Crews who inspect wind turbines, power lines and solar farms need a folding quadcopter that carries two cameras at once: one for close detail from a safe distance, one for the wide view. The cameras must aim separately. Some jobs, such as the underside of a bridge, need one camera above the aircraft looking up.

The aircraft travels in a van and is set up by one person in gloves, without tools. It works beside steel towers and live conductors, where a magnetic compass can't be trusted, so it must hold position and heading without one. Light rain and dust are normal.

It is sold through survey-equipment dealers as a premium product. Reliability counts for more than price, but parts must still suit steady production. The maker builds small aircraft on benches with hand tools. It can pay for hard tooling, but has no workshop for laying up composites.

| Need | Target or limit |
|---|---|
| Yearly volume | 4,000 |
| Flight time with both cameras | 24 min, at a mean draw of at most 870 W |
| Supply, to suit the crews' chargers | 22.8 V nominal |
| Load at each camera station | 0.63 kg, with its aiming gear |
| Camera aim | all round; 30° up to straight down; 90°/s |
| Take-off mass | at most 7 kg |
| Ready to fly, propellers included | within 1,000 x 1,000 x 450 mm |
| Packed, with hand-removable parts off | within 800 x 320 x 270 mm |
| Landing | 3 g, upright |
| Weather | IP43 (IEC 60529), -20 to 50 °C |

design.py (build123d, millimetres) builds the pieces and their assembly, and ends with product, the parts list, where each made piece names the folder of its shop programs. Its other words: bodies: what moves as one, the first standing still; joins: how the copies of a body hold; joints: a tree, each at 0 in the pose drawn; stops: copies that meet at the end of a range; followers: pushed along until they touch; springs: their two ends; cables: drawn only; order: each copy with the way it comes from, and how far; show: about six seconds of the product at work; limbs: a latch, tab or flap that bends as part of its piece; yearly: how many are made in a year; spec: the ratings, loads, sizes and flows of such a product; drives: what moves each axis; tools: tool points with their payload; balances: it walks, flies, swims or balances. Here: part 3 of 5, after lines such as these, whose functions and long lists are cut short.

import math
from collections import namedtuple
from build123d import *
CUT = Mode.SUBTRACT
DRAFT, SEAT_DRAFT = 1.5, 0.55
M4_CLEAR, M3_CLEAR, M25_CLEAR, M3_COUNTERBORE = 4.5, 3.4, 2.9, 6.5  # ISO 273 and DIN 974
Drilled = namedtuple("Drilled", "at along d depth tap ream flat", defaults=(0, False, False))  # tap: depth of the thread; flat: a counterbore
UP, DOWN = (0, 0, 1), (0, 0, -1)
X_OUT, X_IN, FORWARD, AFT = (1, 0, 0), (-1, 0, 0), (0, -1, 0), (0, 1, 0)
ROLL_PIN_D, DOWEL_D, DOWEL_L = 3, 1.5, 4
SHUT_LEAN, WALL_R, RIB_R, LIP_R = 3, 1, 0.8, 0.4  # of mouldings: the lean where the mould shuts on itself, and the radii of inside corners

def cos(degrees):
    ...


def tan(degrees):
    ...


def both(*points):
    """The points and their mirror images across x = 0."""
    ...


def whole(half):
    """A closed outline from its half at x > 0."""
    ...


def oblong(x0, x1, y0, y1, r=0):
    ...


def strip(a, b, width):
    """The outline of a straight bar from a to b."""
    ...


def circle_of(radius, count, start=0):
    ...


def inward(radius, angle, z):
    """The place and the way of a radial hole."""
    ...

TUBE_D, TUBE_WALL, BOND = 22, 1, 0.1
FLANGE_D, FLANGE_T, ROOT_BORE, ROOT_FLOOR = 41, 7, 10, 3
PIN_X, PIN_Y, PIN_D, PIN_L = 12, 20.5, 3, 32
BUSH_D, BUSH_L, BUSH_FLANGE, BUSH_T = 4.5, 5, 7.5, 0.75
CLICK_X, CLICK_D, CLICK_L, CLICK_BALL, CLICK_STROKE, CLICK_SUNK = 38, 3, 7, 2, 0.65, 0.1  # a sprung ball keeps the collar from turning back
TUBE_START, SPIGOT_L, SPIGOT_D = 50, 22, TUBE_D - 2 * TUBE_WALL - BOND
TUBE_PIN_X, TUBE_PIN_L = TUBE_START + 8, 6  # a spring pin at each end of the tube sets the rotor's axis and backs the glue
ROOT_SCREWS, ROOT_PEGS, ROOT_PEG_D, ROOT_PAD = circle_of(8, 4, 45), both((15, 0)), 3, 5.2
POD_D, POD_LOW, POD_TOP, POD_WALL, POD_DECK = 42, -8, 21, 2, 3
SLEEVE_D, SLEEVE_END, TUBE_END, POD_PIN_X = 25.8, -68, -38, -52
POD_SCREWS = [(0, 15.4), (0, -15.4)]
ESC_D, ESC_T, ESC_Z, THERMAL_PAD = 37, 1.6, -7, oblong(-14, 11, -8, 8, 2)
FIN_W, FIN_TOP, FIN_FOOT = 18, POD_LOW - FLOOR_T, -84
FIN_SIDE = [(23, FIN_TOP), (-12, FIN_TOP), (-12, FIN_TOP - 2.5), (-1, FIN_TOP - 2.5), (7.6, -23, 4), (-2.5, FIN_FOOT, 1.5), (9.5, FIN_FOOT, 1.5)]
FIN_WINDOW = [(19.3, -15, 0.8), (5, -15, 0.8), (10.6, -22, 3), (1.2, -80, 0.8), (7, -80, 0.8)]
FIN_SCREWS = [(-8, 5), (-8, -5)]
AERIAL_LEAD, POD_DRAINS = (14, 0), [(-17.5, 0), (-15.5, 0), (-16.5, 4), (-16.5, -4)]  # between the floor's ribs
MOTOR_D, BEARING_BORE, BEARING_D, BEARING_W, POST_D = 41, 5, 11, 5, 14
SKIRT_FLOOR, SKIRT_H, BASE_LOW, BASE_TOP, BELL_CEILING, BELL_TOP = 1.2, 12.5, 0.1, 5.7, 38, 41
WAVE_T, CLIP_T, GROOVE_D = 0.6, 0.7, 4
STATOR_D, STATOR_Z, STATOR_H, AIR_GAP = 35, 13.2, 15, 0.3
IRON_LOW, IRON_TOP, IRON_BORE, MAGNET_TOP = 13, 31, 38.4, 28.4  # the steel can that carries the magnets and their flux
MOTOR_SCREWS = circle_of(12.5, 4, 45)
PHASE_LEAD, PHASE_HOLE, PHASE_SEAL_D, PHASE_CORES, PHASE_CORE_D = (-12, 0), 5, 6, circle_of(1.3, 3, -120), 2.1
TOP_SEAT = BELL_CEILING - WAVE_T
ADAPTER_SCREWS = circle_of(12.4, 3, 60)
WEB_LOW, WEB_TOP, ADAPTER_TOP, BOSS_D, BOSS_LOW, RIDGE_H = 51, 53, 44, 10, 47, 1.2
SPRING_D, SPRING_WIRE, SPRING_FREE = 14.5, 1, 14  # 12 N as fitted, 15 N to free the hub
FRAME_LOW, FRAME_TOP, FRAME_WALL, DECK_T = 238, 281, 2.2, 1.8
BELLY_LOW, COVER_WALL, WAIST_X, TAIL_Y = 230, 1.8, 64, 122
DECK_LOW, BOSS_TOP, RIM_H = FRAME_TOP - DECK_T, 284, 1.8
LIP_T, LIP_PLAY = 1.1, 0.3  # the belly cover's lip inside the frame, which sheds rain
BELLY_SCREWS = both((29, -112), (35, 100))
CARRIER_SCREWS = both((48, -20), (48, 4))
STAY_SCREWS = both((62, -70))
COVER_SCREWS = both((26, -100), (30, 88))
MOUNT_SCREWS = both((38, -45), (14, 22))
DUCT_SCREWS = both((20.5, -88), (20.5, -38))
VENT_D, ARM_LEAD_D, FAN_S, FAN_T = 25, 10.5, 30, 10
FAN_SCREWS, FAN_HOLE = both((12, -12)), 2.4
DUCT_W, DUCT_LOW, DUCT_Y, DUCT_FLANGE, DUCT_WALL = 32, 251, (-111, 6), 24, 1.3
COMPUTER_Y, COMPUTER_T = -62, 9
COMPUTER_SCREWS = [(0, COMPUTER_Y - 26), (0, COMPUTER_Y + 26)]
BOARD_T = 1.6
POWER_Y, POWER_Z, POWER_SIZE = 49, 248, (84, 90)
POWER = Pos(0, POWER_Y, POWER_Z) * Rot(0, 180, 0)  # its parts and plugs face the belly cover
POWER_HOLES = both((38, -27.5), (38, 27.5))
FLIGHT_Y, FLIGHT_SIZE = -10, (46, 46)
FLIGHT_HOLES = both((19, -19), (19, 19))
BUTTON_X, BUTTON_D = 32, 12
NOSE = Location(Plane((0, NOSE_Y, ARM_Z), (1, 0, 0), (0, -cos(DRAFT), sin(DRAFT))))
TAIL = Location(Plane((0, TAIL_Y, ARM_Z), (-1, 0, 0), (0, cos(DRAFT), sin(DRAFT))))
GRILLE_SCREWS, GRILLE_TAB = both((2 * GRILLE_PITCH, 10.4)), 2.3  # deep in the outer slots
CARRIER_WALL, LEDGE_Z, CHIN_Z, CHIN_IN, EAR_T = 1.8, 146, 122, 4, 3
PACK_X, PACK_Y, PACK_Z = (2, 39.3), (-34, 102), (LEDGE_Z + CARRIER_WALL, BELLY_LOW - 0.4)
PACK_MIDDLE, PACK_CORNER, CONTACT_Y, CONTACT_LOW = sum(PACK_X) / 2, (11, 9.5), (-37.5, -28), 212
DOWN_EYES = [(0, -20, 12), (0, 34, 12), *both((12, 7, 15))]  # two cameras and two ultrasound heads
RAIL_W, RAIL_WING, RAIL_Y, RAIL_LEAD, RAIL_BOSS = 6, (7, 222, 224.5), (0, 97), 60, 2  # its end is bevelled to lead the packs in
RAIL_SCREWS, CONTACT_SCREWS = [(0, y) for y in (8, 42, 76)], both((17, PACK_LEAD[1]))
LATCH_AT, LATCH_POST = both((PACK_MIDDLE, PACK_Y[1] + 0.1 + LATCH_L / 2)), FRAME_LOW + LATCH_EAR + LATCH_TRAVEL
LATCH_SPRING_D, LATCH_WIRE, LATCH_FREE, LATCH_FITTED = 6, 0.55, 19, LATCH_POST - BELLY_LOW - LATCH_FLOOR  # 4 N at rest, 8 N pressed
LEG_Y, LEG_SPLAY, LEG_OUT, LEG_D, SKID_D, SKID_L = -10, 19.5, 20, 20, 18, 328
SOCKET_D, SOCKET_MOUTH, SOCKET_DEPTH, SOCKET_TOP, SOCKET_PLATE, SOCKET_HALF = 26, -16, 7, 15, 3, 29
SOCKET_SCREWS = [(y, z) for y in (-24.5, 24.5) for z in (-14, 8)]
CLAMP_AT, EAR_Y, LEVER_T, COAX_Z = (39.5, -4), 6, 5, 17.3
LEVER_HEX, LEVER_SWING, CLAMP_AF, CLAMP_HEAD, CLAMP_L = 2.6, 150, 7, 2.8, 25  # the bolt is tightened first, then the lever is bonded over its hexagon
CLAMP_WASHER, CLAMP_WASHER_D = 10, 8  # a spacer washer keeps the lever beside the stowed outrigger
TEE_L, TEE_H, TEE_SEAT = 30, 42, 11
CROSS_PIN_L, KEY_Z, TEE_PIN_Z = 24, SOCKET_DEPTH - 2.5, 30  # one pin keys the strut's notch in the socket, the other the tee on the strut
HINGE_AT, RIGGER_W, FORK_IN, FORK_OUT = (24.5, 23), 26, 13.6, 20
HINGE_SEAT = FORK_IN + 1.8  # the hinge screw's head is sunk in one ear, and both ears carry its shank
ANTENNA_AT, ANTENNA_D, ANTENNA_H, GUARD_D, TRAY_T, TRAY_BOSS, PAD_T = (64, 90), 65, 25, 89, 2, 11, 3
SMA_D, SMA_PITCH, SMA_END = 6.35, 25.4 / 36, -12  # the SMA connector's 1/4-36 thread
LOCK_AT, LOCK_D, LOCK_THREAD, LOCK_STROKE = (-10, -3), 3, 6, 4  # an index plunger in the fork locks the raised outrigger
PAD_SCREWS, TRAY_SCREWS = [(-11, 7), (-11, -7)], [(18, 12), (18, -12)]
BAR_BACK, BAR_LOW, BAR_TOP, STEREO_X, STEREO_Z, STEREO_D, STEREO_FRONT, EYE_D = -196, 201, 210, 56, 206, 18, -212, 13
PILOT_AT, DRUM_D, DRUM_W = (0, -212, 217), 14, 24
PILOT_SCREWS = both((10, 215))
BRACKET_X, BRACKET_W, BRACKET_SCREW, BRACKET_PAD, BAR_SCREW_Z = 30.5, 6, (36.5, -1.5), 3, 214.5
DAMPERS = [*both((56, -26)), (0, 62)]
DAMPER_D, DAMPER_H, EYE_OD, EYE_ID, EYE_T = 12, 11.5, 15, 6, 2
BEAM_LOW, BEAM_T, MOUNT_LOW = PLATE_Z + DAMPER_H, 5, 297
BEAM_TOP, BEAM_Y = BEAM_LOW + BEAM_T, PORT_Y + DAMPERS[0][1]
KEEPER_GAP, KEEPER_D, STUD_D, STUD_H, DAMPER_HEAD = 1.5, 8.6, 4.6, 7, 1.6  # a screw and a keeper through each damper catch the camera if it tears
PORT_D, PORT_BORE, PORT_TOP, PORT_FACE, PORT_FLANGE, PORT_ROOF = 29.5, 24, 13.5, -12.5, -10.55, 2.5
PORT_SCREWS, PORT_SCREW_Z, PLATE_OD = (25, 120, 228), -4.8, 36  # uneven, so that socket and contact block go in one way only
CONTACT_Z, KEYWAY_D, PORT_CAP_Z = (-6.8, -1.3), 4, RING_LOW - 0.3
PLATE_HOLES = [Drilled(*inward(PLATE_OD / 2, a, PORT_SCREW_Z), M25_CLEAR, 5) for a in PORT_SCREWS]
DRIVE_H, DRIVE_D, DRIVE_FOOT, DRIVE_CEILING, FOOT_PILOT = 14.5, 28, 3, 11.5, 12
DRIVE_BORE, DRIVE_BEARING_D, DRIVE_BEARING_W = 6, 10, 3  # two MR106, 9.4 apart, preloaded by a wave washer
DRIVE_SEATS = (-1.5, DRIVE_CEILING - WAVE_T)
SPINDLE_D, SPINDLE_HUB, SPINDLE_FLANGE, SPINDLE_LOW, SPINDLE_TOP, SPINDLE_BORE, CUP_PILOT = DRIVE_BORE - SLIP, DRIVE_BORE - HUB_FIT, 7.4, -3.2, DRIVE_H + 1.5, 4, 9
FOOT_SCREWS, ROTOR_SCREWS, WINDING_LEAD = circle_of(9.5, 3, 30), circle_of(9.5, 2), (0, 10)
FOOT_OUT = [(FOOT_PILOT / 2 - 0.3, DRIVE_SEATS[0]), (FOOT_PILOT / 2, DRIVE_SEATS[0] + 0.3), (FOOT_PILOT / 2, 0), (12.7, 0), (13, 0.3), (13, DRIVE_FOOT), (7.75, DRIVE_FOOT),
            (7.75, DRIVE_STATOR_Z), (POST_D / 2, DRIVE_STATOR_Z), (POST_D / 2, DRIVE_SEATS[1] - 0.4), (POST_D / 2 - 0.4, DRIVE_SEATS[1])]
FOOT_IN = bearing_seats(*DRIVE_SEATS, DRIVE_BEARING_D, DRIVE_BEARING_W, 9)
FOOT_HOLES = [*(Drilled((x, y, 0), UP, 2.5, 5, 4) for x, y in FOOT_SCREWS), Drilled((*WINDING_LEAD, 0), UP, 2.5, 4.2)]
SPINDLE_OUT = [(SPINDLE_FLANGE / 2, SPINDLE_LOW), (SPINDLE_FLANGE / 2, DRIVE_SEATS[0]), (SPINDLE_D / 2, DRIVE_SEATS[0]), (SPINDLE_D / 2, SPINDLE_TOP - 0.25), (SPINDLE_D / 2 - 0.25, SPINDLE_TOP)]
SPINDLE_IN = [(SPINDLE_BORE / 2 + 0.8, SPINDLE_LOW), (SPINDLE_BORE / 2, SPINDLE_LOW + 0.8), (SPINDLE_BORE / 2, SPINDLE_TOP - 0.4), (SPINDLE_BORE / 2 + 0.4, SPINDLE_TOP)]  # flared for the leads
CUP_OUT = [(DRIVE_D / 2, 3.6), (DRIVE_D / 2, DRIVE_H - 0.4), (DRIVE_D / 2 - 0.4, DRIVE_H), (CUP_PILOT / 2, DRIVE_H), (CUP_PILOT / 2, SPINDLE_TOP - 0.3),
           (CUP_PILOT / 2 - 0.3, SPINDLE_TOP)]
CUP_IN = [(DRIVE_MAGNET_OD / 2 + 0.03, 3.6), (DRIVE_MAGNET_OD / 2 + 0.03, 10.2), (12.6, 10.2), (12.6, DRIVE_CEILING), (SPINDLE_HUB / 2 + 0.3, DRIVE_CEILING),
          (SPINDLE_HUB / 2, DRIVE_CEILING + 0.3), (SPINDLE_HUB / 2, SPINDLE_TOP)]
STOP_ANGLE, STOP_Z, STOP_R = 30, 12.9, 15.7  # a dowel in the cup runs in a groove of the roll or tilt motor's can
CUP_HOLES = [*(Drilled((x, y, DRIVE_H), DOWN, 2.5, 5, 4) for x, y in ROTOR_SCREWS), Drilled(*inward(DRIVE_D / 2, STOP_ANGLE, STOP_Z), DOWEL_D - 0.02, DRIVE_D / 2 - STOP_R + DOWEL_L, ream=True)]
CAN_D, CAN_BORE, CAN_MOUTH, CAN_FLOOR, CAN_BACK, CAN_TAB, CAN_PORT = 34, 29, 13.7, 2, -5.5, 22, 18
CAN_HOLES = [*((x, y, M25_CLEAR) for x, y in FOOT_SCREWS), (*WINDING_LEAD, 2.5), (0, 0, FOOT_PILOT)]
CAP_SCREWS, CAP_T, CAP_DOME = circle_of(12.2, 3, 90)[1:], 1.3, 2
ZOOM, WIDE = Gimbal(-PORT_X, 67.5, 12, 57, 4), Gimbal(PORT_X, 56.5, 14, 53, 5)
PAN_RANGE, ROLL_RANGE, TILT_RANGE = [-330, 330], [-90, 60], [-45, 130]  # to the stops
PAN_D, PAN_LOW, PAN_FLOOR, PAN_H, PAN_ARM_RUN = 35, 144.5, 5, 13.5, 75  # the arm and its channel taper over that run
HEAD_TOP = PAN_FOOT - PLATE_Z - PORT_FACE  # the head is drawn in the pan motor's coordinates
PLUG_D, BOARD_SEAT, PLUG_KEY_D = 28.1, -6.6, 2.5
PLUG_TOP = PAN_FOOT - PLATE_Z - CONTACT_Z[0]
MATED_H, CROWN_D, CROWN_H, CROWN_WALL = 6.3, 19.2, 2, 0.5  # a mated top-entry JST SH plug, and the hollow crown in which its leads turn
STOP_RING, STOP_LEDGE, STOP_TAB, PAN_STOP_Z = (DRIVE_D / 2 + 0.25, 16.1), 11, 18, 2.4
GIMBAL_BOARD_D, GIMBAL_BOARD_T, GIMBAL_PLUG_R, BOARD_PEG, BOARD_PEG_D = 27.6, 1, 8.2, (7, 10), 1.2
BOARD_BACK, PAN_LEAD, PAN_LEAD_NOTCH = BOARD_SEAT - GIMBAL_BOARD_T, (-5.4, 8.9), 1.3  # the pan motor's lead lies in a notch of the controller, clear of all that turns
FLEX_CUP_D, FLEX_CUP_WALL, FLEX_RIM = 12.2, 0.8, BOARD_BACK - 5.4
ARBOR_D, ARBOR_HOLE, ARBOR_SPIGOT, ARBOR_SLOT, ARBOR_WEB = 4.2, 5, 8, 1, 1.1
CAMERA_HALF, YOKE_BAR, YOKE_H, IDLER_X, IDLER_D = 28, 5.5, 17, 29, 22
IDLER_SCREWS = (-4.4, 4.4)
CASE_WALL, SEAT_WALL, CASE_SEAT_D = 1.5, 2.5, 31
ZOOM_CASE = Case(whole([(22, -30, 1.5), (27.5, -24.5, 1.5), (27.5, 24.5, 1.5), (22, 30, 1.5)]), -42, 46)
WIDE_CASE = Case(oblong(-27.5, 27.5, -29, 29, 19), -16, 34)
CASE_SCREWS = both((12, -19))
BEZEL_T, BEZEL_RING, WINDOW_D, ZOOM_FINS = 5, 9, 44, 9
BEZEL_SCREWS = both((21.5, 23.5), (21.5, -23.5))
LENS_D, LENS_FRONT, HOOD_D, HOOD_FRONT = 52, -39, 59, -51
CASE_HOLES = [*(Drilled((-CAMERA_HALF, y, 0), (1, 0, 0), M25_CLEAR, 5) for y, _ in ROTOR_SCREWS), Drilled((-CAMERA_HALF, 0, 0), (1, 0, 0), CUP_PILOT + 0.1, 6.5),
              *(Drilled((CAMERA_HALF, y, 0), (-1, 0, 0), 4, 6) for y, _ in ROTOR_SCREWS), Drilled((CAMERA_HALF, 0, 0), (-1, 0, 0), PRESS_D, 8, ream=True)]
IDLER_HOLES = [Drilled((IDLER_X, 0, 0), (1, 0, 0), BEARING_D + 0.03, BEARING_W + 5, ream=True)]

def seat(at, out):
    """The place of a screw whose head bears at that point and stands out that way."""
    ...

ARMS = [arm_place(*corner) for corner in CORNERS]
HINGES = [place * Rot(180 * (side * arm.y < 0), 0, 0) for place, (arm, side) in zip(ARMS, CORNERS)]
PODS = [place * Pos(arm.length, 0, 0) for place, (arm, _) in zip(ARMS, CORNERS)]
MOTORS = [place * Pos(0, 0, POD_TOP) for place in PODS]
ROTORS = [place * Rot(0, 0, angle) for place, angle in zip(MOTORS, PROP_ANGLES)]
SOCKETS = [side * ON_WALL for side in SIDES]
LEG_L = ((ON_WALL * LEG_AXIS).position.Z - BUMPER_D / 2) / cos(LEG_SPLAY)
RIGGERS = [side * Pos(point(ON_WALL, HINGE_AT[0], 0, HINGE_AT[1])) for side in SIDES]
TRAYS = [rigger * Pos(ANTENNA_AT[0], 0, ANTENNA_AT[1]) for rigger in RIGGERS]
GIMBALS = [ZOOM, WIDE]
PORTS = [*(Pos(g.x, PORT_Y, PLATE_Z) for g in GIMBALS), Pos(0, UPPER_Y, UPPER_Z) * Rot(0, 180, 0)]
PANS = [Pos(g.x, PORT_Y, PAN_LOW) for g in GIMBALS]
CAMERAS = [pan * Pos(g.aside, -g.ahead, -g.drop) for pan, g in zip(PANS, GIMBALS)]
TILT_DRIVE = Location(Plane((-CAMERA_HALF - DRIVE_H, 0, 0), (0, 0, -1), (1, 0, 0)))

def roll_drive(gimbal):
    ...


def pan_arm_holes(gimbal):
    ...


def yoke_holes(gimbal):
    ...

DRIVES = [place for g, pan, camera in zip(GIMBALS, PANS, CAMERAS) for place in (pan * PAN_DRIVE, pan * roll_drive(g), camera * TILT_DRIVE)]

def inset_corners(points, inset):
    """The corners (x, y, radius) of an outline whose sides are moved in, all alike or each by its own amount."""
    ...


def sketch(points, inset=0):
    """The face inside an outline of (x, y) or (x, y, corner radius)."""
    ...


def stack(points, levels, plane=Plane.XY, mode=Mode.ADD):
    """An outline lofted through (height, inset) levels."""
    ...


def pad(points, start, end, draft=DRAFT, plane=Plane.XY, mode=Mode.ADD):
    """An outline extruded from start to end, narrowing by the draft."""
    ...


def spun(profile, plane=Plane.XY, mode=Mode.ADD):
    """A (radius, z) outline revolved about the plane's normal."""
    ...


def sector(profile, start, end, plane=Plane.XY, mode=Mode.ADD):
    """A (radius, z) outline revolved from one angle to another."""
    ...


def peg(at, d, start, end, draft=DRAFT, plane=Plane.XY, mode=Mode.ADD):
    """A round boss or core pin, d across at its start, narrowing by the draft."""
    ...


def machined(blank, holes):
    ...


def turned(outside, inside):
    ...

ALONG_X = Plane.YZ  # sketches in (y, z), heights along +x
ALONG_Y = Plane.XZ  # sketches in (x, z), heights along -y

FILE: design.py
def make_stop_ring():
    """In the pan arm's coordinates."""
    inner, outer = STOP_RING
    with BuildPart() as ring:
        spun(oblong(inner, outer, STOP_LEDGE, PAN_H))
        for reach, root, tip in ((STOP_R - 0.2, PAN_H, PAN_FLOOR + DRIVE_H - PAN_STOP_Z + 1), (inner + 1.05, STOP_LEDGE, STOP_LEDGE - 2.5)):
            sector([(inner + 0.05, root), (reach, root), (reach - 0.06, tip), (inner + 0.11, tip)], 270 - STOP_TAB / 2, 270 + STOP_TAB / 2)
    return ring.part


def make_flex_cup():
    """In the pan motor's coordinates. The flex leads unwind against its wall, and the plug's roof is its lid."""
    r, floor, lean = FLEX_CUP_D / 2, BOARD_BACK - FLEX_CUP_WALL, (BOARD_BACK - FLEX_RIM) * tan(SEAT_DRAFT)
    with BuildPart() as cup:
        spun([(ARBOR_HOLE / 2, BOARD_BACK), (r, BOARD_BACK, FLEX_CUP_WALL + LIP_R), (r + lean, FLEX_RIM), (r + lean - FLEX_CUP_WALL, FLEX_RIM), (r - FLEX_CUP_WALL, floor, LIP_R),
              (ARBOR_HOLE / 2 + 0.05, floor)])
    return cup.part


def make_flex_arbor():
    """In the pan motor's coordinates. It seats in the hollow shaft's flare; the flex leads turn into its slot over a rounded mouth, and their tails run down it."""
    r, spigot, (flare, mouth) = ARBOR_D / 2, (SPINDLE_BORE - BOND) / 2, SPINDLE_IN[0]
    low, bottom, half = mouth + flare - spigot + ARBOR_SPIGOT, ARBOR_WEB - r, ARBOR_SLOT / 2
    slot = [(bottom, half, LIP_R), (r, half + (r - bottom) * tan(DRAFT), 0.6), (r / 2, r + 0.2), (r + 1, r + 0.2)]
    with BuildPart() as arbor:
        spun([(0, FLEX_RIM), (r - 0.4, FLEX_RIM), (r, FLEX_RIM + 0.4), (r, mouth + flare - r), (spigot, mouth + flare - spigot), (spigot, low - 0.5), (spigot - 0.5, low), (0, low)])
        pad([*slot, *((x, -y, *radius) for x, y, *radius in reversed(slot))], FLEX_RIM, low, 0, mode=CUT)
    return arbor.part


def make_drive_foot():
    return machined(turned(FOOT_OUT, FOOT_IN), FOOT_HOLES)


def make_drive_cup():
    return machined(turned(CUP_OUT, CUP_IN), CUP_HOLES)


def make_hollow_shaft():
    return turned(SPINDLE_OUT, SPINDLE_IN)


def can_outside(plane):
    """The housing of a roll or tilt motor, with a tab over the lead's way."""
    peg((0, 0), CAN_D, CAN_MOUTH, CAN_BACK, 1.2, plane)
    pad(oblong(-4.4, 4.4, 10, CAN_TAB + 0.4, 3), CAN_MOUTH, CAN_BACK, 1.2, plane)
    pad(oblong(-2.6, 2.6, -CAN_D / 2 - 0.1, -10, 0.5), CAN_MOUTH, CAN_MOUTH - 3.5, 0.8, plane)  # a flat land for the gate


def can_inside(plane, turns):
    """turns: where the rotor's dowel stands at the two ends of its travel."""
    spare = math.degrees(math.asin(DOWEL_D / (CAN_BORE + 0.6)))
    peg((0, 0), CAN_BORE + 0.7, CAN_MOUTH + 0.1, 0, 1.4, plane, CUT)
    sector([(14, STOP_Z - 1.1), (STOP_R + 0.25, STOP_Z - 1.1), (STOP_R + 0.3, CAN_MOUTH + 0.1), (14, CAN_MOUTH + 0.1)], min(turns) - spare, max(turns) + spare, plane, CUT)
    peg((0, 0), CAN_BORE, CAN_BACK - 0.1, -CAN_FLOOR, 3, plane, CUT)
    for at in CAP_SCREWS:
        peg(at, 5.6, 0.1 - CAN_FLOOR, CAN_BACK, 3, plane)
    pad(oblong(-2.2, 2.2, 12, CAN_PORT + 2.2, 2), CAN_BACK - 0.1, -CAN_FLOOR, 3, plane, CUT)
    for x, y, d in CAN_HOLES:
        peg((x, y), d + 0.2, 0.2, -CAN_FLOOR - 0.2, 1, plane, CUT)


def pan_arm_side(gimbal):
    """The arm's front edge in (y, z), from the pan cup down to the roll motor's mouth."""
    mouth = roll_drive(gimbal).position.Y - CAN_MOUTH
    return [(10, 0), (mouth, 37.5 - gimbal.drop), (mouth, 12 - gimbal.drop)]


def pan_arm_casting(gimbal):
    start, knee, low = pan_arm_side(gimbal)
    back, slope = low[0] + CAN_MOUTH - CAN_BACK - 0.5, (knee[1] - start[1]) / (knee[0] - start[0])
    top = (15.5, 8.5)
    with BuildPart() as channel:
        pad([(19.5, slope * 6), (knee[0] + 2.5, knee[1] + 2), (low[0] + 2.5, low[1] + 5), (back + 2, low[1] + 4.4), (back + 2, 20), (19.5, 20)], -10, 10, 0, ALONG_X)
        pad([(-4.2, 15), (4.2, 15), (5.5, PAN_ARM_RUN), (-5.5, PAN_ARM_RUN)], -70, 30, 0, mode=Mode.INTERSECT)
    with BuildPart() as arm:
        pad([start, knee, low, (back, low[1]), (back, top[1] + slope * (back - top[0]), 6), top, (start[0], top[1])], -10, 10, 0, ALONG_X)
        pad([(-9, 0), (9, 0), (7.4, PAN_ARM_RUN), (-7.4, PAN_ARM_RUN)], -70, 30, 0, mode=Mode.INTERSECT)
        spun([(0, 0), (PAN_D / 2 - 0.6, 0), (PAN_D / 2, 0.6), (PAN_D / 2, PAN_H), (0, PAN_H)])
        can_outside(Plane(roll_drive(gimbal)))
        add(channel.part, mode=CUT)
        can_inside(Plane(roll_drive(gimbal)), [STOP_ANGLE - turn for turn in ROLL_RANGE])
        peg((0, 0), CAN_BORE + 2, PAN_H + 0.1, PAN_FLOOR, 2, mode=CUT)
        peg((0, 0), 2 * STOP_RING[1] + 0.5, PAN_H + 0.1, STOP_LEDGE, 1, mode=CUT)
        sector([(STOP_RING[0], PAN_FLOOR - 0.1), (16, PAN_FLOOR - 0.1), (16, STOP_LEDGE - 0.2), (STOP_RING[0] + 0.08, STOP_LEDGE - 0.2)], 90 - STOP_TAB / 2, 90 + STOP_TAB / 2)
        peg((0, 0), CUP_PILOT + 0.3, PAN_FLOOR + 0.1, 1.2, 2, mode=CUT)
        pad(oblong(-1.5, 1.5, 0, 14), PAN_FLOOR + 0.1, 1.3, 3, mode=CUT)  # the lead's way out of the hollow shaft
    return arm.part


def make_long_pan_arm():
    return machined(pan_arm_casting(ZOOM), pan_arm_holes(ZOOM))


def make_short_pan_arm():
    return machined(pan_arm_casting(WIDE), pan_arm_holes(WIDE))


YOKE_FACE = -CAMERA_HALF - DRIVE_H + CAN_MOUTH


def yoke_casting(gimbal):
    back, half = gimbal.reach + YOKE_BAR, YOKE_H / 2
    with BuildPart() as yoke:
        stack(oblong(10, back, -half, half, 2), [(YOKE_FACE, 0), (YOKE_FACE - 7, 0.2), (YOKE_FACE - 16, [0.45, 8, 0.45, 0.45])], ALONG_X)
        stack(oblong(gimbal.reach, back, -half, half, 1), [(YOKE_FACE, 0), (IDLER_X, [0.7, 0, 0.7, 0.7])], ALONG_X)
        can_outside(Plane(TILT_DRIVE))
        stack(oblong(17.1, gimbal.reach - 0.5, 2 - half, half - 2, 1.5), [(YOKE_FACE + 0.1, 0), (YOKE_FACE - 7, 0.25), (YOKE_FACE - 14, [0.5, 5, 0.5, 0.5])], ALONG_X, CUT)
        can_inside(Plane(TILT_DRIVE), [STOP_ANGLE + 90 + turn for turn in TILT_RANGE])
        peg((0, CAN_PORT + 0.9), 2.8, 1, -CAN_FLOOR - 0.2, 2, Plane(TILT_DRIVE), CUT)
    return yoke.part


def make_long_yoke():
    return machined(yoke_casting(ZOOM), yoke_holes(ZOOM))


def make_short_yoke():
    return machined(yoke_casting(WIDE), yoke_holes(WIDE))


def idler_casting(gimbal):
    back, half = gimbal.reach + YOKE_BAR, YOKE_H / 2 - 0.7
    with BuildPart() as idler:
        pad(oblong(0, back + 0.5, -half, half, 1.5), IDLER_X, IDLER_X + 3, 1.5, ALONG_X)
        peg((0, 0), IDLER_D, IDLER_X, IDLER_X + BEARING_W, 4, ALONG_X)
        peg((0, 0), BEARING_D - 0.9, IDLER_X - 0.1, IDLER_X + BEARING_W + 0.1, 2, ALONG_X, CUT)
        for z in IDLER_SCREWS:
            peg((back - 2.5, z), M25_CLEAR + 0.1, IDLER_X - 0.1, IDLER_X + 3.1, 2, ALONG_X, CUT)
    return idler.part


def make_long_idler_arm():
    return machined(idler_casting(ZOOM), IDLER_HOLES)


def make_short_idler_arm():
    return machined(idler_casting(WIDE), IDLER_HOLES)


def make_motor_cap():
    """Its dome gives the leads room to bend into the shaft."""
    r, face = CAN_D / 2 - 0.4, CAN_BACK - CAP_T
    with BuildPart() as cap:
        spun([(0, CAN_BACK - CAP_DOME), (6.2, CAN_BACK - CAP_DOME, WALL_R), (8.6, CAN_BACK), (r, CAN_BACK), (r - 0.02, CAN_BACK - 0.8), (r - 0.6, face), (9.2, face, WALL_R),
              (6.8, face - CAP_DOME, WALL_R + CAP_T), (0, face - CAP_DOME)])
        pad(oblong(-4, 4, 13, CAN_TAB, 2.6), CAN_BACK, CAN_BACK - 1.1, 10)
        inner, outer = CAN_BORE / 2 - 1.45, CAN_BORE / 2 - LIP_PLAY
        lip = [(inner - 1, CAN_BACK - 0.1), (outer + 1, CAN_BACK - 0.1), (outer + 1, CAN_BACK), (outer, CAN_BACK, LIP_R), (outer - 0.1, CAN_BACK + 2), (inner + 0.1, CAN_BACK + 2),
               (inner, CAN_BACK, RIB_R), (inner - 1, CAN_BACK)]
        for start, end in ((-10, 75), (105, 190), (230, 310)):
            sector(lip, start, end)
        for at in CAP_SCREWS:
            peg(at, M25_CLEAR, face - 0.1, CAN_BACK + 0.1, 2, mode=CUT)
    return cap.part


def case_body(case, wall=0, past=0):
    taper = (case.back - case.front) * tan(0.6)
    return stack(case.face, [(past - case.front, wall), (4 - case.back + wall * 0.4, wall + taper), (wall - case.back, wall * 0.6 + taper + 4)], ALONG_Y, Mode.PRIVATE)


def case_room(case):
    with BuildPart(mode=Mode.PRIVATE) as room:
        add(case_body(case, CASE_WALL, 1))
        for s in (1, -1):  # lands for the motor's screws and the idler pin
            inner = CAMERA_HALF - SEAT_WALL - 0.5 - (s > 0)
            loft([ALONG_Y.offset(-y) * sketch(oblong(s * (inner - y * tan(0.6)), s * CAMERA_HALF, -half, half)) for y, half in ((-13, 5.6), (case.back, 6.4))], ruled=True, mode=CUT)
    return room.part


def case_casting(case, fins=0):
    with BuildPart() as shell:
        add(case_body(case))
        peg((0, 0), CASE_SEAT_D, -CAMERA_HALF + 2.6, -CAMERA_HALF, 5, ALONG_X)  # the tilt motor's seat
        for k in range(fins):
            x, top = (k - (fins - 1) / 2) * 4.4, case.face[-5][1]
            stack(oblong(x - 1.3, x + 1.3, top - 1.2, top + 2), [(-case.front, 0), (14 - case.back, [0, 0.7, 1.6, 0.7])], ALONG_Y)
        add(case_room(case), mode=CUT)
        for at in CASE_SCREWS:
            peg(at, M25_CLEAR + 0.2, -case.back - 0.1, 2 - case.back, 2, ALONG_Y, CUT)
    return shell.part


def make_zoom_housing():
    return machined(case_casting(ZOOM_CASE, ZOOM_FINS), CASE_HOLES)


def make_wide_housing():
    return machined(case_casting(WIDE_CASE), CASE_HOLES)


def make_zoom_bezel():
    face = -ZOOM_CASE.front
    with BuildPart() as bezel:
        stack(ZOOM_CASE.face, [(face, 0), (face + BEZEL_T - 1.2, 0.15), (face + BEZEL_T, 1.2)], ALONG_Y)
        spun([(0, face + 1), (26.2, face + 1), (25.8, face + BEZEL_RING - 0.8), (25, face + BEZEL_RING), (0, face + BEZEL_RING)], ALONG_Y)
        spun([(0, face - 0.1), (WINDOW_D / 2 + 0.35, face - 0.1), (WINDOW_D / 2 + 0.1, face + BEZEL_T), (WINDOW_D / 2 - 1.5, face + BEZEL_T),
              (WINDOW_D / 2 - 1.4, face + BEZEL_T + 1.2), (WINDOW_D / 2 + 0.8, face + BEZEL_RING + 0.1), (0, face + BEZEL_RING + 0.1)], ALONG_Y, CUT)
        for at in BEZEL_SCREWS:
            peg(at, 5.6, face + BEZEL_T + 0.1, face + 3, 4, ALONG_Y, CUT)
            peg(at, M25_CLEAR + 0.2, face + 3.1, face - 0.1, 2, ALONG_Y, CUT)
    return bezel.part


def make_lens_hood():
    r, face = LENS_D / 2 - 1, -LENS_FRONT
    with BuildPart() as hood:
        spun([(r + 0.03, face - 4), (r + 2, face - 4), (HOOD_D / 2 - 1, face + 1), (HOOD_D / 2, -HOOD_FRONT), (HOOD_D / 2 - 1.5, -HOOD_FRONT), (r + 1.6, face + 1.2), (r + 0.08, face)], ALONG_Y)
    return hood.part


# ---- Boards, bare: the underside lies on z = 0
def bare_board(outline, thickness, holes, notches=()):
    """notches: (x, y, width), each open toward +y."""
    with BuildPart() as board:
        with BuildSketch():
            if isinstance(outline, tuple):
                RectangleRounded(*outline, 3)
            else:
                Circle(outline / 2)
            for x, y, d in holes:
                with Locations((x, y)):
                    Circle(d / 2, mode=CUT)
            for x, y, width in notches:
                SlotCenterPoint((x, y + outline / 2), (x, y), width, mode=CUT)
        extrude(amount=thickness)
    return board.part


ESC_OPENINGS = [*((x, y, 2.4) for x, y in POD_SCREWS), (*AERIAL_LEAD, 2.7)]
POWER_OPENINGS = [(x, y, 3.2) for x, y in POWER_HOLES]
FLIGHT_OPENINGS = [(x, y, 2.7) for x, y in FLIGHT_HOLES]
GIMBAL_OPENINGS = [(0, 0, ARBOR_HOLE), (*BOARD_PEG, BOARD_PEG_D + 0.1)]


def make_speed_controller():
    return bare_board(ESC_D, ESC_T, ESC_OPENINGS)


def make_power_board():
    return bare_board(POWER_SIZE, BOARD_T, POWER_OPENINGS)


def make_flight_controller():
    return bare_board(FLIGHT_SIZE, BOARD_T, FLIGHT_OPENINGS)


def make_gimbal_controller():
    return bare_board(GIMBAL_BOARD_D, GIMBAL_BOARD_T, GIMBAL_OPENINGS, [(*PAN_LEAD, PAN_LEAD_NOTCH)])


# ---- Bought parts
def ring(outside, bore, low, top, chamfer=0):
    r, b = outside / 2, bore / 2
    rim = [(r - chamfer, low), (r, low + chamfer), (r, top - chamfer), (r - chamfer, top)] if chamfer else [(r, low), (r, top)]
    return turned(rim, [(b, low), (b, top)])


def o_ring(bore, cord):
    with BuildPart() as seal:
        Torus((bore + cord) / 2, cord / 2)
    return seal.part


def make_propeller_spring():
    return ring(SPRING_D, SPRING_D - 2 * SPRING_WIRE, 0, WEB_LOW - ADAPTER_TOP)


def tube_length(arm):
    return arm.length + TUBE_END - TUBE_START


def carbon_tube(d, length, holes=()):
    with BuildPart() as tube:
        add(ring(d, d - 2 * TUBE_WALL, 0, length))
        tapped(holes)
    return tube.part


def make_arm_tube(arm):
    """x points down."""
    r = TUBE_D / 2 + 1
    return carbon_tube(TUBE_D, tube_length(arm), [Drilled((-r, 0, TUBE_PIN_X - TUBE_START), X_OUT, ROLL_PIN_D, 2 * r), Drilled((-r, 0, arm.length + POD_PIN_X - TUBE_START), X_OUT, ROLL_PIN_D, r)])


def make_leg_strut():
    with BuildPart() as strut:
        add(carbon_tube(LEG_D, STRUT_L, [Drilled((0, -LEG_D, TEE_PIN_Z - TEE_SEAT), AFT, ROLL_PIN_D, 2 * LEG_D)]))
        half, low = ROLL_PIN_D / 2 + 0.05, STRUT_L - SOCKET_DEPTH + KEY_Z - ROLL_PIN_D / 2 - 0.5
        pad(whole([(half, low, 1.2), (half, STRUT_L - 0.8), (half + 0.9, STRUT_L + 0.1)]), -LEG_D, LEG_D, 0, ALONG_Y, CUT)
    return strut.part


def roll_pin(length):
    """An ISO 8752 spring pin, from z = 0 down."""
    with BuildPart() as pin:
        add(ring(ROLL_PIN_D, ROLL_PIN_D - 1.2, -length, 0, 0.3))
        pad(oblong(-0.18, 0.18, -ROLL_PIN_D, 0), -length, 0, 0, mode=CUT)
    return pin.part


def make_hinge_pin():
    r = PIN_D / 2
    return turned([(r - 0.3, -PIN_L), (r, 0.3 - PIN_L), (r, 0), (2.4, 0), (2.4, 0.5), (1.4, 1.6)], [(0, -PIN_L), (0, 1.8)])


def make_hinge_bush():
    r = BUSH_D / 2
    return turned([(r - 0.3, BUSH_T - BUSH_L), (r, BUSH_T - BUSH_L + 0.5), (r, 0), (BUSH_FLANGE / 2, 0), (BUSH_FLANGE / 2, BUSH_T)], [(PIN_D / 2 + 0.02, BUSH_T - BUSH_L), (PIN_D / 2 + 0.02, BUSH_T)])


def make_click_body():
    r = CLICK_BALL / 2 + 0.03
    return turned([(CLICK_D / 2 - 0.2, -CLICK_L), (CLICK_D / 2, 0.2 - CLICK_L), (CLICK_D / 2, 0)], [(0, -CLICK_L), (0, 1 - CLICK_L), (r, 1 - CLICK_L), (r, 0)])


def make_click_ball():
    with BuildPart() as ball:
        with Locations((0, 0, CLICK_STROKE - CLICK_BALL / 2)):
            Sphere(CLICK_BALL / 2)
    return ball.part


LOCK_BODY, LOCK_COLLAR = FORK_OUT - FORK_IN - 0.4, 3


def make_plunger_body():
    """z = 0 bears on the fork."""
    with BuildPart() as body:
        with BuildSketch():
            RegularPolygon(4, 6, major_radius=False)
        extrude(amount=LOCK_COLLAR)
        peg((0, 0), LOCK_THREAD, 0, -LOCK_BODY, 0)
        peg((0, 0), LOCK_D + 0.06, LOCK_COLLAR, -LOCK_BODY, 0, mode=CUT)
    return body.part


def make_plunger_pin():
    r, tip, z = LOCK_D / 2, -LOCK_BODY - LOCK_STROKE, LOCK_COLLAR
    return turned([(r - 0.3, tip), (r, tip + 0.3), (r, z), (3.5, z), (3.5, z + 3), (5.5, z + 5), (5.5, z + 7), (4, z + 8)], [(0, tip), (0, z + 8)])


def make_clamp_screw():
    with BuildPart() as bolt:
        pad(circle_of(CLAMP_AF / 2 / cos(30), 6), 0, CLAMP_HEAD, 0)
        spun([(0, 0), (2, 0), (2, 0.5 - CLAMP_L), (1.55, -CLAMP_L), (0, -CLAMP_L)])
    return bolt.part


def make_latch_spring():
    return ring(LATCH_SPRING_D, LATCH_SPRING_D - 2 * LATCH_WIRE, 0, LATCH_FITTED)


def make_phase_seal():
    """Squeezed all round in its hole. z = 0 is the underside of the pod's deck."""
    with BuildPart() as seal:
        spun([(0, -1), (3.8, -1), (3.8, 0), (PHASE_SEAL_D / 2 + 0.22, 0), (PHASE_SEAL_D / 2 + 0.22, POD_DECK - 1), (0, POD_DECK - 1)])
        for at in PHASE_CORES:
            peg(at, PHASE_CORE_D - 0.1, -1, POD_DECK, 0, mode=CUT)
    return seal.part


STRUT_L = LEG_L + SOCKET_DEPTH - TEE_SEAT
HEADS = {"ISO4762": {2.5: (4.5, 2.5, 2), 3: (5.5, 3, 2.5)}, "ISO7380": {2.5: (4.7, 1.4, 1.5), 3: (5.7, 1.65, 2)}, "TAPPING": {2.2: (4.2, 1.8, 1.4), 2.9: (5.5, 2.4, 1.9)}}


def screw(name):
    """A screw by its standard's name, such as ISO7380 M3x8."""
    standard, size = name.split()
    d, length = map(float, size.lstrip("M").split("x"))
    across, high, key = HEADS[standard][d]
    crown = [(across / 2, high - 0.3), (across / 2 - 0.3, high)] if standard == "ISO4762" else [(across / 2, high * 0.2), (across * 0.42, high * 0.65), (across * 0.27, high)]
    tip = [(0.3, -length), (d / 2, 0.8 * d - length)] if standard == "TAPPING" else [(d * 0.38, -length), (d / 2, 0.12 * d - length)]
    with BuildPart() as part:
        spun([(0, -length), *tip, (d / 2, 0), (across / 2, 0), *crown, (0, high)])
        with BuildSketch(Plane.XY.offset(high)):
            RegularPolygon(key / 2, 6, major_radius=False)
        extrude(amount=-0.55 * high, mode=CUT)
    return part.part


def make_lock_nut():
    with BuildPart() as nut:
        with BuildSketch():
            RegularPolygon(2.75, 6, major_radius=False)
        extrude(amount=2.4)
        peg((0, 0), 5.2, 2.4, 4, 14)
        peg((0, 0), 3, 0, 4, 0, mode=CUT)
    return nut.part


def make_shaft_clip():
    with BuildPart() as clip:
        add(ring(9, GROOVE_D, 0, CLIP_T))
        pad([(0, -1.7), (5, -2.2), (5, 2.2), (0, 1.7)], 0, CLIP_T, 0, mode=CUT)
    return clip.part


def make_inner_ring():
    return ring(6.9, BEARING_BORE, 0, BEARING_W)


def outer_race(d, width, land, shield):
    r = d / 2
    return turned([(r - 0.2, 0), (r, 0.2), (r, width - 0.2), (r - 0.2, width)], [(land, 0), (land, 0.3), (shield, 0.3), (shield, width - 0.3), (land, width - 0.3), (land, width)])


def make_outer_ring():
    return outer_race(BEARING_D, BEARING_W, 4.7, 3.55)


def wound_stator(d, low, high, heads):
    """Twelve teeth with their coils on a hub."""
    r, hub = d / 2, POST_D / 2 + (d - POST_D) * 0.1
    with BuildPart() as tooth:
        pad(oblong(hub - 0.5, r + 1, -0.2 * r, 0.2 * r), low, low + high, 0)
        peg((0, 0), d, low, low + high, 0, mode=Mode.INTERSECT)
        pad([(hub + 0.3, -0.23 * hub), (0.92 * r, -0.21 * r), (0.92 * r, 0.21 * r), (hub + 0.3, 0.23 * hub)], low - heads, low + high + heads, 0)
    with BuildPart() as stator:
        add(ring(2 * hub + 2 * 0.35, POST_D + 0.04, low, low + high))
        with PolarLocations(0, 12):
            add(tooth.part)
    return stator.part


def magnet_ring(outside, bore, low, top):
    """Fourteen magnets in a steel band."""
    with BuildPart() as magnets:
        add(ring(outside, bore, low, top))
        for k in range(14):
            pad(oblong(0, (outside + bore) / 4, -0.5, 0.5), low, top, 0, Plane(Rot(0, 0, 360 * k / 14)), CUT)
    return magnets.part


def make_rotor_can():
    """Fourteen magnets, 1.4 thick, in a steel can of 1.3."""
    with BuildPart() as can:
        add(ring(MOTOR_D, IRON_BORE, IRON_LOW, IRON_TOP))
        for k in range(14):
            sector(oblong(STATOR_D / 2 + AIR_GAP, IRON_BORE / 2 + 0.1, IRON_LOW, MAGNET_TOP), 360 * k / 14, 360 * (k + 0.75) / 14)
    return can.part


def make_fan_frame():
    with BuildPart() as frame:
        pad(oblong(-FAN_S / 2, FAN_S / 2, -FAN_S / 2, FAN_S / 2, 2.5), 0, FAN_T, 0)
        peg((0, 0), 27.6, 0, FAN_T, 0, mode=CUT)
        peg((0, 0), 16, 0, 1.8, 0)
        for at in circle_of(14.2, 3, 30):
            pad(strip((0, 0), at, 3), 0, 1.8, 0)
        for at in [*FAN_SCREWS, *((x, -y) for x, y in FAN_SCREWS)]:
            peg(at, FAN_HOLE, 0, FAN_T, 0, mode=CUT)
    return frame.part


def make_fan_rotor():
    with BuildPart() as rotor:
        peg((0, 0), 16, 2.2, FAN_T - 0.5, 0)
        for k in range(7):
            pad([(-3.4, 2.8), (-2.4, 2.8), (3.4, 8.8), (2.4, 8.8)], 7, 12.8, 0, Plane(Rot(0, 0, 360 * k / 7) * ALONG_X.location))
    return rotor.part


def tapped(holes):
    for hole in holes:
        peg((0, 0), hole.d, 0, hole.depth, 0, Plane(hole.at, z_dir=hole.along), CUT)


def block(outline, low, top, threads=()):
    with BuildPart() as unit:
        pad(outline, low, top, 0)
        tapped(threads)
    return unit.part


CONTACT_THREADS = [Drilled((x, y, BELLY_LOW), DOWN, 3, 8) for x, y in CONTACT_SCREWS]
ANTENNA_THREADS = [Drilled((x, y, 0), UP, 3, 7.5) for x, y in PAD_SCREWS + TRAY_SCREWS]
PILOT_THREADS = [Drilled((x, BAR_BACK - 2.5, z), (0, -1, 0), 2.5, 4.2) for x, z in PILOT_SCREWS]


def module_threads(case):
    front = [Drilled((x, case.front, z), (0, 1, 0), 2.5, 4.5) for x, z in BEZEL_SCREWS] if case is ZOOM_CASE else []
    return [*front, *(Drilled((x, case.back - CASE_WALL, z), (0, -1, 0), 2.5, 5) for x, z in CASE_SCREWS)]

def make_battery():
    """Its grooves are funnels at the front and closed at the back, so that it goes in one way only."""
    half, (front, back), (low, top), (reach, under, over) = (PACK_X[1] - PACK_X[0]) / 2, PACK_Y, PACK_Z, RAIL_WING
    mouth, end = front + 20, RAIL_Y[1] + 1
    with BuildPart() as pack:
        stack(oblong(-half, half, low, top, 2.5), [(-front, 1), (-front - 2, 0), (1 - back, 0), (-back, 0.8)], ALONG_Y)
        pad([(front - 1, CONTACT_LOW - 0.4), (CONTACT_Y[1], CONTACT_LOW - 0.4), (CONTACT_Y[1], top - 1), (CONTACT_Y[1] + 3, top + 0.5), (front - 1, top + 0.5)], -half, half, 0, ALONG_X, CUT)
        for s in (1, -1):
            pad([(s * (half - PACK_CORNER[0]), front), (s * half, front), (s * half, front + PACK_CORNER[1])], low, top, 0, mode=CUT)
            pad([(front, under - 2.5), (mouth, under - 0.3), (end, under - 0.3), (end, over), (mouth, over), (front, over + 3)], s * (PACK_MIDDLE - reach - 0.3), s * (half + 1), 0, ALONG_X, CUT)
            pad(oblong(front, end, over - 1, top + 1), s * (PACK_MIDDLE - RAIL_W / 2 - 1.2), s * (half + 1), 0, ALONG_X, CUT)
            pad([(30, 215, 2), (62, 156, 2), (94, 156, 2), (94, 215, 2)], s * (half + 0.1), s * (half - 0.6), 30, ALONG_X, CUT)
        peg((0, low + 16), 9, -back - 0.1, 0.8 - back, 10, ALONG_Y, CUT)
    return pack.part


def make_computer():
    with BuildPart() as computer:
        pad(oblong(-25, 25, COMPUTER_Y - 32, COMPUTER_Y + 32, 3), DUCT_LOW - COMPUTER_T, DUCT_LOW, 0)
        for at in COMPUTER_SCREWS:
            peg(at, M3_CLEAR, DUCT_LOW - COMPUTER_T, DUCT_LOW, 0, mode=CUT)
    return computer.part


def make_downward_sensor():
    floor = CHIN_Z + CARRIER_WALL
    with BuildPart() as sensor:
        pad(oblong(-22, 22, -27.5, 41.5, 4), floor, floor + 14, 0)
        for x, y, d in DOWN_EYES:
            spun([(0, floor), (d / 2, floor), (d / 2, CHIN_Z - 0.8), (d / 2 - 1.5, CHIN_Z - 0.8), (d / 2 - 2, CHIN_Z), (0, CHIN_Z)], Plane((x, y, 0)))
    return sensor.part


def make_stereo_camera():
    back, front = 2 - BAR_BACK, -STEREO_FRONT
    with BuildPart() as camera:
        spun([(0, back), (EYE_D / 2, back), (EYE_D / 2, front - 0.4), (5.4, front - 0.4), (4.6, front - 2), (0, front - 1.2)], ALONG_Y)
    return camera.part


def make_pilot_cradle():
    _, y, z = PILOT_AT
    with BuildPart() as cradle:
        pad(oblong(-16.5, 16.5, BAR_TOP + 0.4, z + 4.6, 1), 2.5 - BAR_BACK, 7.5 - BAR_BACK, 0, ALONG_Y)
        for s in (1, -1):
            pad([(BAR_BACK - 7, z - 6), (y - 6.5, z - 6, 5.5), (y - 6.5, z + 6.5, 5.5), (BAR_BACK - 7, z + 4)], s * (DRUM_W / 2 + 0.3), s * 17, 0, ALONG_X)
            peg((y, z), 4, s * (DRUM_W / 2), s * 16.2, 0, ALONG_X, CUT)
        peg((0, 215), 4, 2 - BAR_BACK, 8 - BAR_BACK, 0, ALONG_Y, CUT)
        tapped(PILOT_THREADS)
    return cradle.part


def make_pilot_camera():
    with BuildPart() as camera:
        peg((0, 0), DRUM_D, -DRUM_W / 2, DRUM_W / 2, 0, ALONG_X)
        peg((0, 0), 3.94, -15.9, 15.9, 0, ALONG_X)
        spun([(0, 0), (5.8, 0), (5.8, 8.6), (4.6, 8.6), (4.2, 7.6), (0, 8.2)], ALONG_Y)
    return camera.part


def make_antenna():
    r = ANTENNA_D / 2
    with BuildPart() as antenna:
        spun([(0, SMA_END), (SMA_D / 2, SMA_END), (SMA_D / 2, SMA_END + 4.5), (4.5, SMA_END + 4.5), (4.5, 0), (r, 0), (r, 10), (r - 0.6, 10.6), (r - 1.5, ANTENNA_H - 1.5, 9), (0, ANTENNA_H)])
        tapped(ANTENNA_THREADS)
    return antenna.part


AERIAL_LEAN = math.degrees(math.atan2(FIN_WINDOW[0][0] - FIN_WINDOW[4][0], FIN_WINDOW[0][1] - FIN_WINDOW[4][1]))
ON_FIN = Pos(FIN_WINDOW[4][0], 0, FIN_WINDOW[4][1]) * Rot(0, AERIAL_LEAN, 0)


def make_damper():
    """z = 0 and z = DAMPER_H are the faces of the two eyes. One neck grips the keeper's screw, and the other is free of it."""
    neck, head, h, lip = EYE_ID / 2, 4.2, DAMPER_H, EYE_T + DAMPER_HEAD
    with BuildPart() as damper:
        spun([(1.6, -lip), (3.2, -lip), (head, -EYE_T), (neck, -EYE_T), (neck, 0), (4.4, 0), (DAMPER_D / 2 + 0.5, h / 2, 7), (4.4, h), (neck, h),
              (neck, h + EYE_T), (head, h + EYE_T), (3.2, h + lip), (1.15, h + lip), (1.15, h - 1.5), (4, h / 2), (1.6, 1.5)])
    return damper.part


def grommet(hole, bore, wall, lip):
    """z = 0 is the outer face of the wall."""
    r, low = hole / 2, -wall - lip
    return turned([(r + lip / 2, low), (r + lip, -wall), (r - 0.02, -wall), (r - 0.02, 0), (r + lip, 0), (r + lip / 2, lip)], [(bore / 2, low), (bore / 2, lip)])


def make_lead_grip():
    """Holds an arm's leads at the spigot's end, z = 0, so that folding doesn't pull on their solder."""
    return turned([(7.3, -7), (7.7, -6), (7.6, 0), (9.3, 0), (9.3, 1.5)], [(3.3, -7), (3.3, 1.5)])


def make_panel_nut():
    with BuildPart() as nut:
        with BuildSketch():
            RegularPolygon(7, 6, major_radius=False, rotation=30)
            Circle(BUTTON_D / 2, mode=CUT)
        extrude(amount=2)
    return nut.part


def make_contact_block():
    """The tips of the socket's screws pin it, and its contacts lie in a recess that takes the plug's crown."""
    with BuildPart() as contacts:
        add(ring(PORT_BORE - 0.1, 0, *CONTACT_Z, 0.4))
        peg((0, 0), CROWN_D + 0.5, CONTACT_Z[0], CONTACT_Z[0] + CROWN_H, 0, mode=CUT)
        tapped([Drilled(*inward(PORT_BORE / 2, a, PORT_SCREW_Z), 2.7, 2.7) for a in PORT_SCREWS])
    return contacts.part


def make_gimbal_plug():
    """Its dome is the pilot in the socket. One key sets it in the head and the other in the socket; its skirt holds the controller down, and its peg clocks it."""
    r, dome, board = PLUG_D / 2 + 0.045, PORT_BORE / 2 - 0.05, BOARD_SEAT - GIMBAL_BOARD_T
    crown, top, lid = CROWN_D / 2, PLUG_TOP - CROWN_H, FLEX_CUP_D / 2 - FLEX_CUP_WALL
    with BuildPart() as plug:
        peg((0, PLUG_D / 2), PLUG_KEY_D - 0.1, board, HEAD_TOP + 0.1, 0)
        peg((0, PORT_BORE / 2), KEYWAY_D - 0.1, HEAD_TOP + 0.2, PLUG_TOP + 1, 0)
        spun([(0, top), (crown, top, 0.4), (crown, PLUG_TOP), (dome - 0.8, PLUG_TOP), (dome, PLUG_TOP + 0.8), (dome, HEAD_TOP + 0.1),
              (r, HEAD_TOP + 0.1), (r, board - 0.3), (r - 0.3, board), (0, board)])
        spun([(0, PLUG_TOP + 1), (lid, PLUG_TOP + 1), (lid, top + CROWN_WALL), (crown - CROWN_WALL, top + CROWN_WALL), (crown - CROWN_WALL, PLUG_TOP + CROWN_WALL),
              (dome - 0.9, PLUG_TOP + CROWN_WALL, 0.4), (dome - 0.9, board - 0.6), (r - 1, board - 0.6), (r - 1, board), (0, board)], mode=CUT)
        peg(BOARD_PEG, BOARD_PEG_D, board - 0.7, BOARD_SEAT - 0.1, 1)
    return plug.part


def make_antenna_plug():
    with BuildPart() as plug:
        with BuildSketch(Plane.XY.offset(SMA_END + 4)):
            RegularPolygon(4, 6, major_radius=False)
        extrude(amount=-6)
        peg((0, 0), 5, SMA_END - 2, SMA_END - 5, 0)
        peg((0, 0), SMA_D, SMA_END, SMA_END + 4, 0, mode=CUT)
    return plug.part


def make_panel_unit():
    """A sealed button or socket with a bezel, for a 12 mm hole."""
    with BuildPart() as unit:
        spun([(0, -12), (BUTTON_D / 2, -12), (BUTTON_D / 2, 0), (7, 0), (7, 1), (6, 2), (4.5, 2), (4.5, 1.2), (0, 1.2)])
    return unit.part


def make_zoom_module():
    front, back = -ZOOM_CASE.front, CASE_WALL - ZOOM_CASE.back
    with BuildPart() as module:
        pad(inset_corners(ZOOM_CASE.face, CASE_WALL + 0.25), front, front - 5, 0, ALONG_Y)
        pad(oblong(-20.5, 20.5, -23, 23, 6), front - 5, back, 0, ALONG_Y)
        spun([(0, front + 1), (19.5, front + 1), (19, front - 2), (16.5, front - 2), (15.5, front - 7), (12, front - 7), (11, front - 12), (7, front - 12), (0, front - 9)], ALONG_Y, CUT)
        tapped(module_threads(ZOOM_CASE))
    return module.part


def make_wide_module():
    front, back, tip, r = -WIDE_CASE.front, CASE_WALL - WIDE_CASE.back, -LENS_FRONT, LENS_D / 2
    with BuildPart() as module:
        pad(oblong(-20.5, 20.5, -23, 23, 10), front, back, 0, ALONG_Y)
        stack(WIDE_CASE.face, [(front + 0.3, 0), (front + 2, 0.2), (front + 3.5, 1.5)], ALONG_Y)
        spun([(0, front), (20, front), (20, front + 2), (r + 1, front + 2), (r + 1, front + 8), (r - 0.5, front + 8.5), (r - 0.5, front + 10), (r, front + 10.5), (r, tip - 10), (r - 0.8, tip - 9.5),
              (r - 0.8, tip - 8.5), (r, tip - 8), (r, tip - 4), (r - 1, tip - 4), (r - 1, tip), (22.5, tip), (22, tip - 2), (17.5, tip - 2), (17, tip - 4), (13.5, tip - 4),
              (12.05, tip - 5), (12.05, tip - 8), (0, tip - 8)], ALONG_Y)
        tapped(module_threads(WIDE_CASE))
    return module.part


def make_front_lens():
    with BuildPart() as glass:
        spun([(0, -LENS_FRONT - 8), (12, -LENS_FRONT - 8), (12, -LENS_FRONT - 6), (6, -LENS_FRONT - 4.4, 20), (0, -LENS_FRONT - 4.4)], ALONG_Y)
    return glass.part


# ---- Where the screws sit: name, then the standard and the places
def under(points, z, place=Location()):
    return [place * seat((x, y, z), DOWN) for x, y in points]


def over(points, z, place=Location()):
    return [place * seat((x, y, z), UP) for x, y in points]


def each(places, spots):
    return [place * spot for place in places for spot in spots]


CASES = [ZOOM_CASE, WIDE_CASE]
EAR_FACE, FORK_FACE = EAR_Y + 0.05, FORK_OUT + 0.05
CLAMPS = each(SOCKETS, [Location(Plane((CLAMP_AT[0], -EAR_FACE - CLAMP_WASHER, CLAMP_AT[1]), X_OUT, FORWARD))])  # on the left ahead of the leg and on the right behind it, so that both open outward
LEVERS = each(CLAMPS, [Pos(0, 0, CLAMP_HEAD - LEVER_HEX + LEVER_T / 2) * Rot(-90, 0, 0)])
PLUNGERS = each(RIGGERS, [seat((LOCK_AT[0], -FORK_FACE - 0.1, LOCK_AT[1]), FORWARD)])
CAPS = [place for k, place in enumerate(DRIVES) if k % 3]
DAMPER_PLACES, DAMPER_END = each(PORTS, [Pos(at) for at in DAMPERS]), EYE_T + DAMPER_HEAD
LATCHES = [Pos(x, y, BELLY_LOW) for x, y in LATCH_AT]
STAYS = [Pos(x, y, BEAM_TOP) * Rot(0, 0, 180 * (x < 0)) for x, y in STAY_SCREWS]
SCREWS = {
    "Root screw": ("ISO4762 M2.5x8", each(ARMS, [seat((ROOT_FLOOR, y, z), X_OUT) for y, z in ROOT_SCREWS])),
    "Motor screw": ("ISO7380 M3x8", each(PODS, under(MOTOR_SCREWS, POD_TOP - POD_DECK))),
    "Pod screw": ("TAPPING 2.2x13", each(PODS, under(POD_SCREWS, FIN_TOP))),
    "Fin screw": ("ISO7380 M2.5x6", each(PODS, under(FIN_SCREWS, FIN_SIDE[2][1] + 0.04))),
    "Adapter screw": ("ISO7380 M2.5x6", each(ROTORS, over(ADAPTER_SCREWS, ADAPTER_TOP))),
    "Fan screw": ("TAPPING 2.9x9.5", over(FAN_SCREWS, 0, NOSE)),
    "Grille screw": ("ISO7380 M2.5x4", each([NOSE, TAIL], over(GRILLE_SCREWS, GRILLE_TAB))),
    "Duct screw": ("ISO7380 M3x5", over(DUCT_SCREWS, FRAME_TOP)),
    "Computer screw": ("ISO7380 M3x12", under(COMPUTER_SCREWS, DUCT_LOW - COMPUTER_T)),
    "Power board screw": ("ISO7380 M3x8", over(POWER_HOLES, BOARD_T, POWER)),
    "Flight board screw": ("ISO7380 M2.5x6", over(FLIGHT_HOLES, BOSS_TOP + BOARD_T, Pos(0, FLIGHT_Y))),
    "Cover screw": ("ISO7380 M3x6", over(COVER_SCREWS, BOSS_TOP + 2)),
    "Mount screw": ("ISO7380 M3x20", over(MOUNT_SCREWS, MOUNT_LOW + 2.5)),
    "Belly screw": ("ISO7380 M3x8", under(BELLY_SCREWS, FRAME_LOW - 2)),
    "Rail screw": ("ISO7380 M3x10", over(RAIL_SCREWS, BELLY_LOW + COVER_WALL + RAIL_BOSS)),
    "Contact screw": ("ISO7380 M3x8", over(CONTACT_SCREWS, BELLY_LOW + COVER_WALL)),
    "Carrier screw": ("ISO4762 M3x16", under(CARRIER_SCREWS, BELLY_LOW - EAR_T)),
    "Socket screw": ("ISO7380 M3x8", each(SOCKETS, [seat((SOCKET_PLATE, y, z), X_OUT) for y, z in SOCKET_SCREWS])),
    "Hinge screw": ("ISO4762 M3x40", each(RIGGERS, [seat((0, -HINGE_SEAT, 0), FORWARD)])),
    "Tray screw": ("ISO7380 M3x20", each(TRAYS, under(PAD_SCREWS, 0.06 - TRAY_BOSS - PAD_T))),
    "Antenna screw": ("ISO7380 M3x8", each(TRAYS, under(TRAY_SCREWS, -TRAY_T))),
    "Bracket screw": ("ISO7380 M3x8", over(both(BRACKET_SCREW), BRACKET_PAD - 0.05, NOSE)),
    "Bar screw": ("ISO7380 M3x8", [seat((x, BAR_BACK - 2.5, z), FORWARD) for x, z in both((BRACKET_X, BAR_SCREW_Z))]),
    "Pilot screw": ("ISO7380 M2.5x6", [seat((x, BAR_BACK, z), AFT) for x, z in PILOT_SCREWS]),
    "Beam screw": ("ISO7380 M3x10", under(both((BRACKET_X, BEAM_Y)), BEAM_LOW)),
    "Stay screw": ("ISO4762 M3x50", under(STAY_SCREWS, BEAM_LOW)),
    "Keeper screw": ("ISO7380 M2.5x25", each(DAMPER_PLACES, [Pos(0, 0, DAMPER_H + DAMPER_END + 0.8)])),
    "Port screw": ("ISO7380 M2.5x8", each(PORTS, [seat(hole.at, tuple(-v for v in hole.along)) for hole in PLATE_HOLES])),
    "Foot screw": ("ISO7380 M2.5x5", each(DRIVES, under(FOOT_SCREWS, -CAN_FLOOR))),
    "Cap screw": ("ISO7380 M2.5x5", each(CAPS, under(CAP_SCREWS, CAN_BACK - CAP_T))),
    "Pan screw": ("ISO7380 M2.5x8", each(PANS, under(ROTOR_SCREWS, 0))),
    "Roll screw": ("ISO7380 M2.5x8", [camera * seat((x - g.aside, g.reach + 0.7 * (x - g.aside - YOKE_FACE - 2) / (IDLER_X - YOKE_FACE), 0), FORWARD)
                                      for camera, g in zip(CAMERAS, GIMBALS) for x, _ in ROTOR_SCREWS]),
    "Tilt screw": ("ISO7380 M2.5x6", each(CAMERAS, [seat((SEAT_WALL + 0.5 - CAMERA_HALF + (y + 2) * tan(0.6), y, 0), X_OUT) for y, _ in ROTOR_SCREWS])),
    "Idler screw": ("ISO7380 M2.5x8", [camera * seat((IDLER_X + 3, g.reach + YOKE_BAR - 2.5, z), X_OUT) for camera, g in zip(CAMERAS, GIMBALS) for z in IDLER_SCREWS]),
    "Module screw": ("ISO7380 M2.5x5", [camera * seat((x, case.back, z), AFT) for camera, case in zip(CAMERAS, CASES) for x, z in CASE_SCREWS]),
    "Bezel screw": ("ISO7380 M2.5x6", [CAMERAS[0] * seat((x, ZOOM_CASE.front - 3, z), FORWARD) for x, z in BEZEL_SCREWS]),
}
MOTOR_BEARINGS = each(MOTORS, [Pos(0, 0, TOP_SEAT - BEARING_W), Pos(0, 0, BASE_LOW)])
DRIVE_BEARINGS = each(DRIVES, [Pos(0, 0, DRIVE_SEATS[1] - DRIVE_BEARING_W), Pos(0, 0, DRIVE_SEATS[0])])
IDLER_BEARINGS = each(CAMERAS, [seat((IDLER_X, 0, 0), X_OUT)])
TUBES = each(ARMS, [Location(Plane((TUBE_START, 0, 0), DOWN, X_OUT))])
TUBE_PINS = [place for hinge, pod in zip(HINGES, PODS) for place in (hinge * Pos(TUBE_PIN_X, 0, TUBE_D / 2 - 0.15), pod * Pos(POD_PIN_X, 0, SLEEVE_D / 2))]
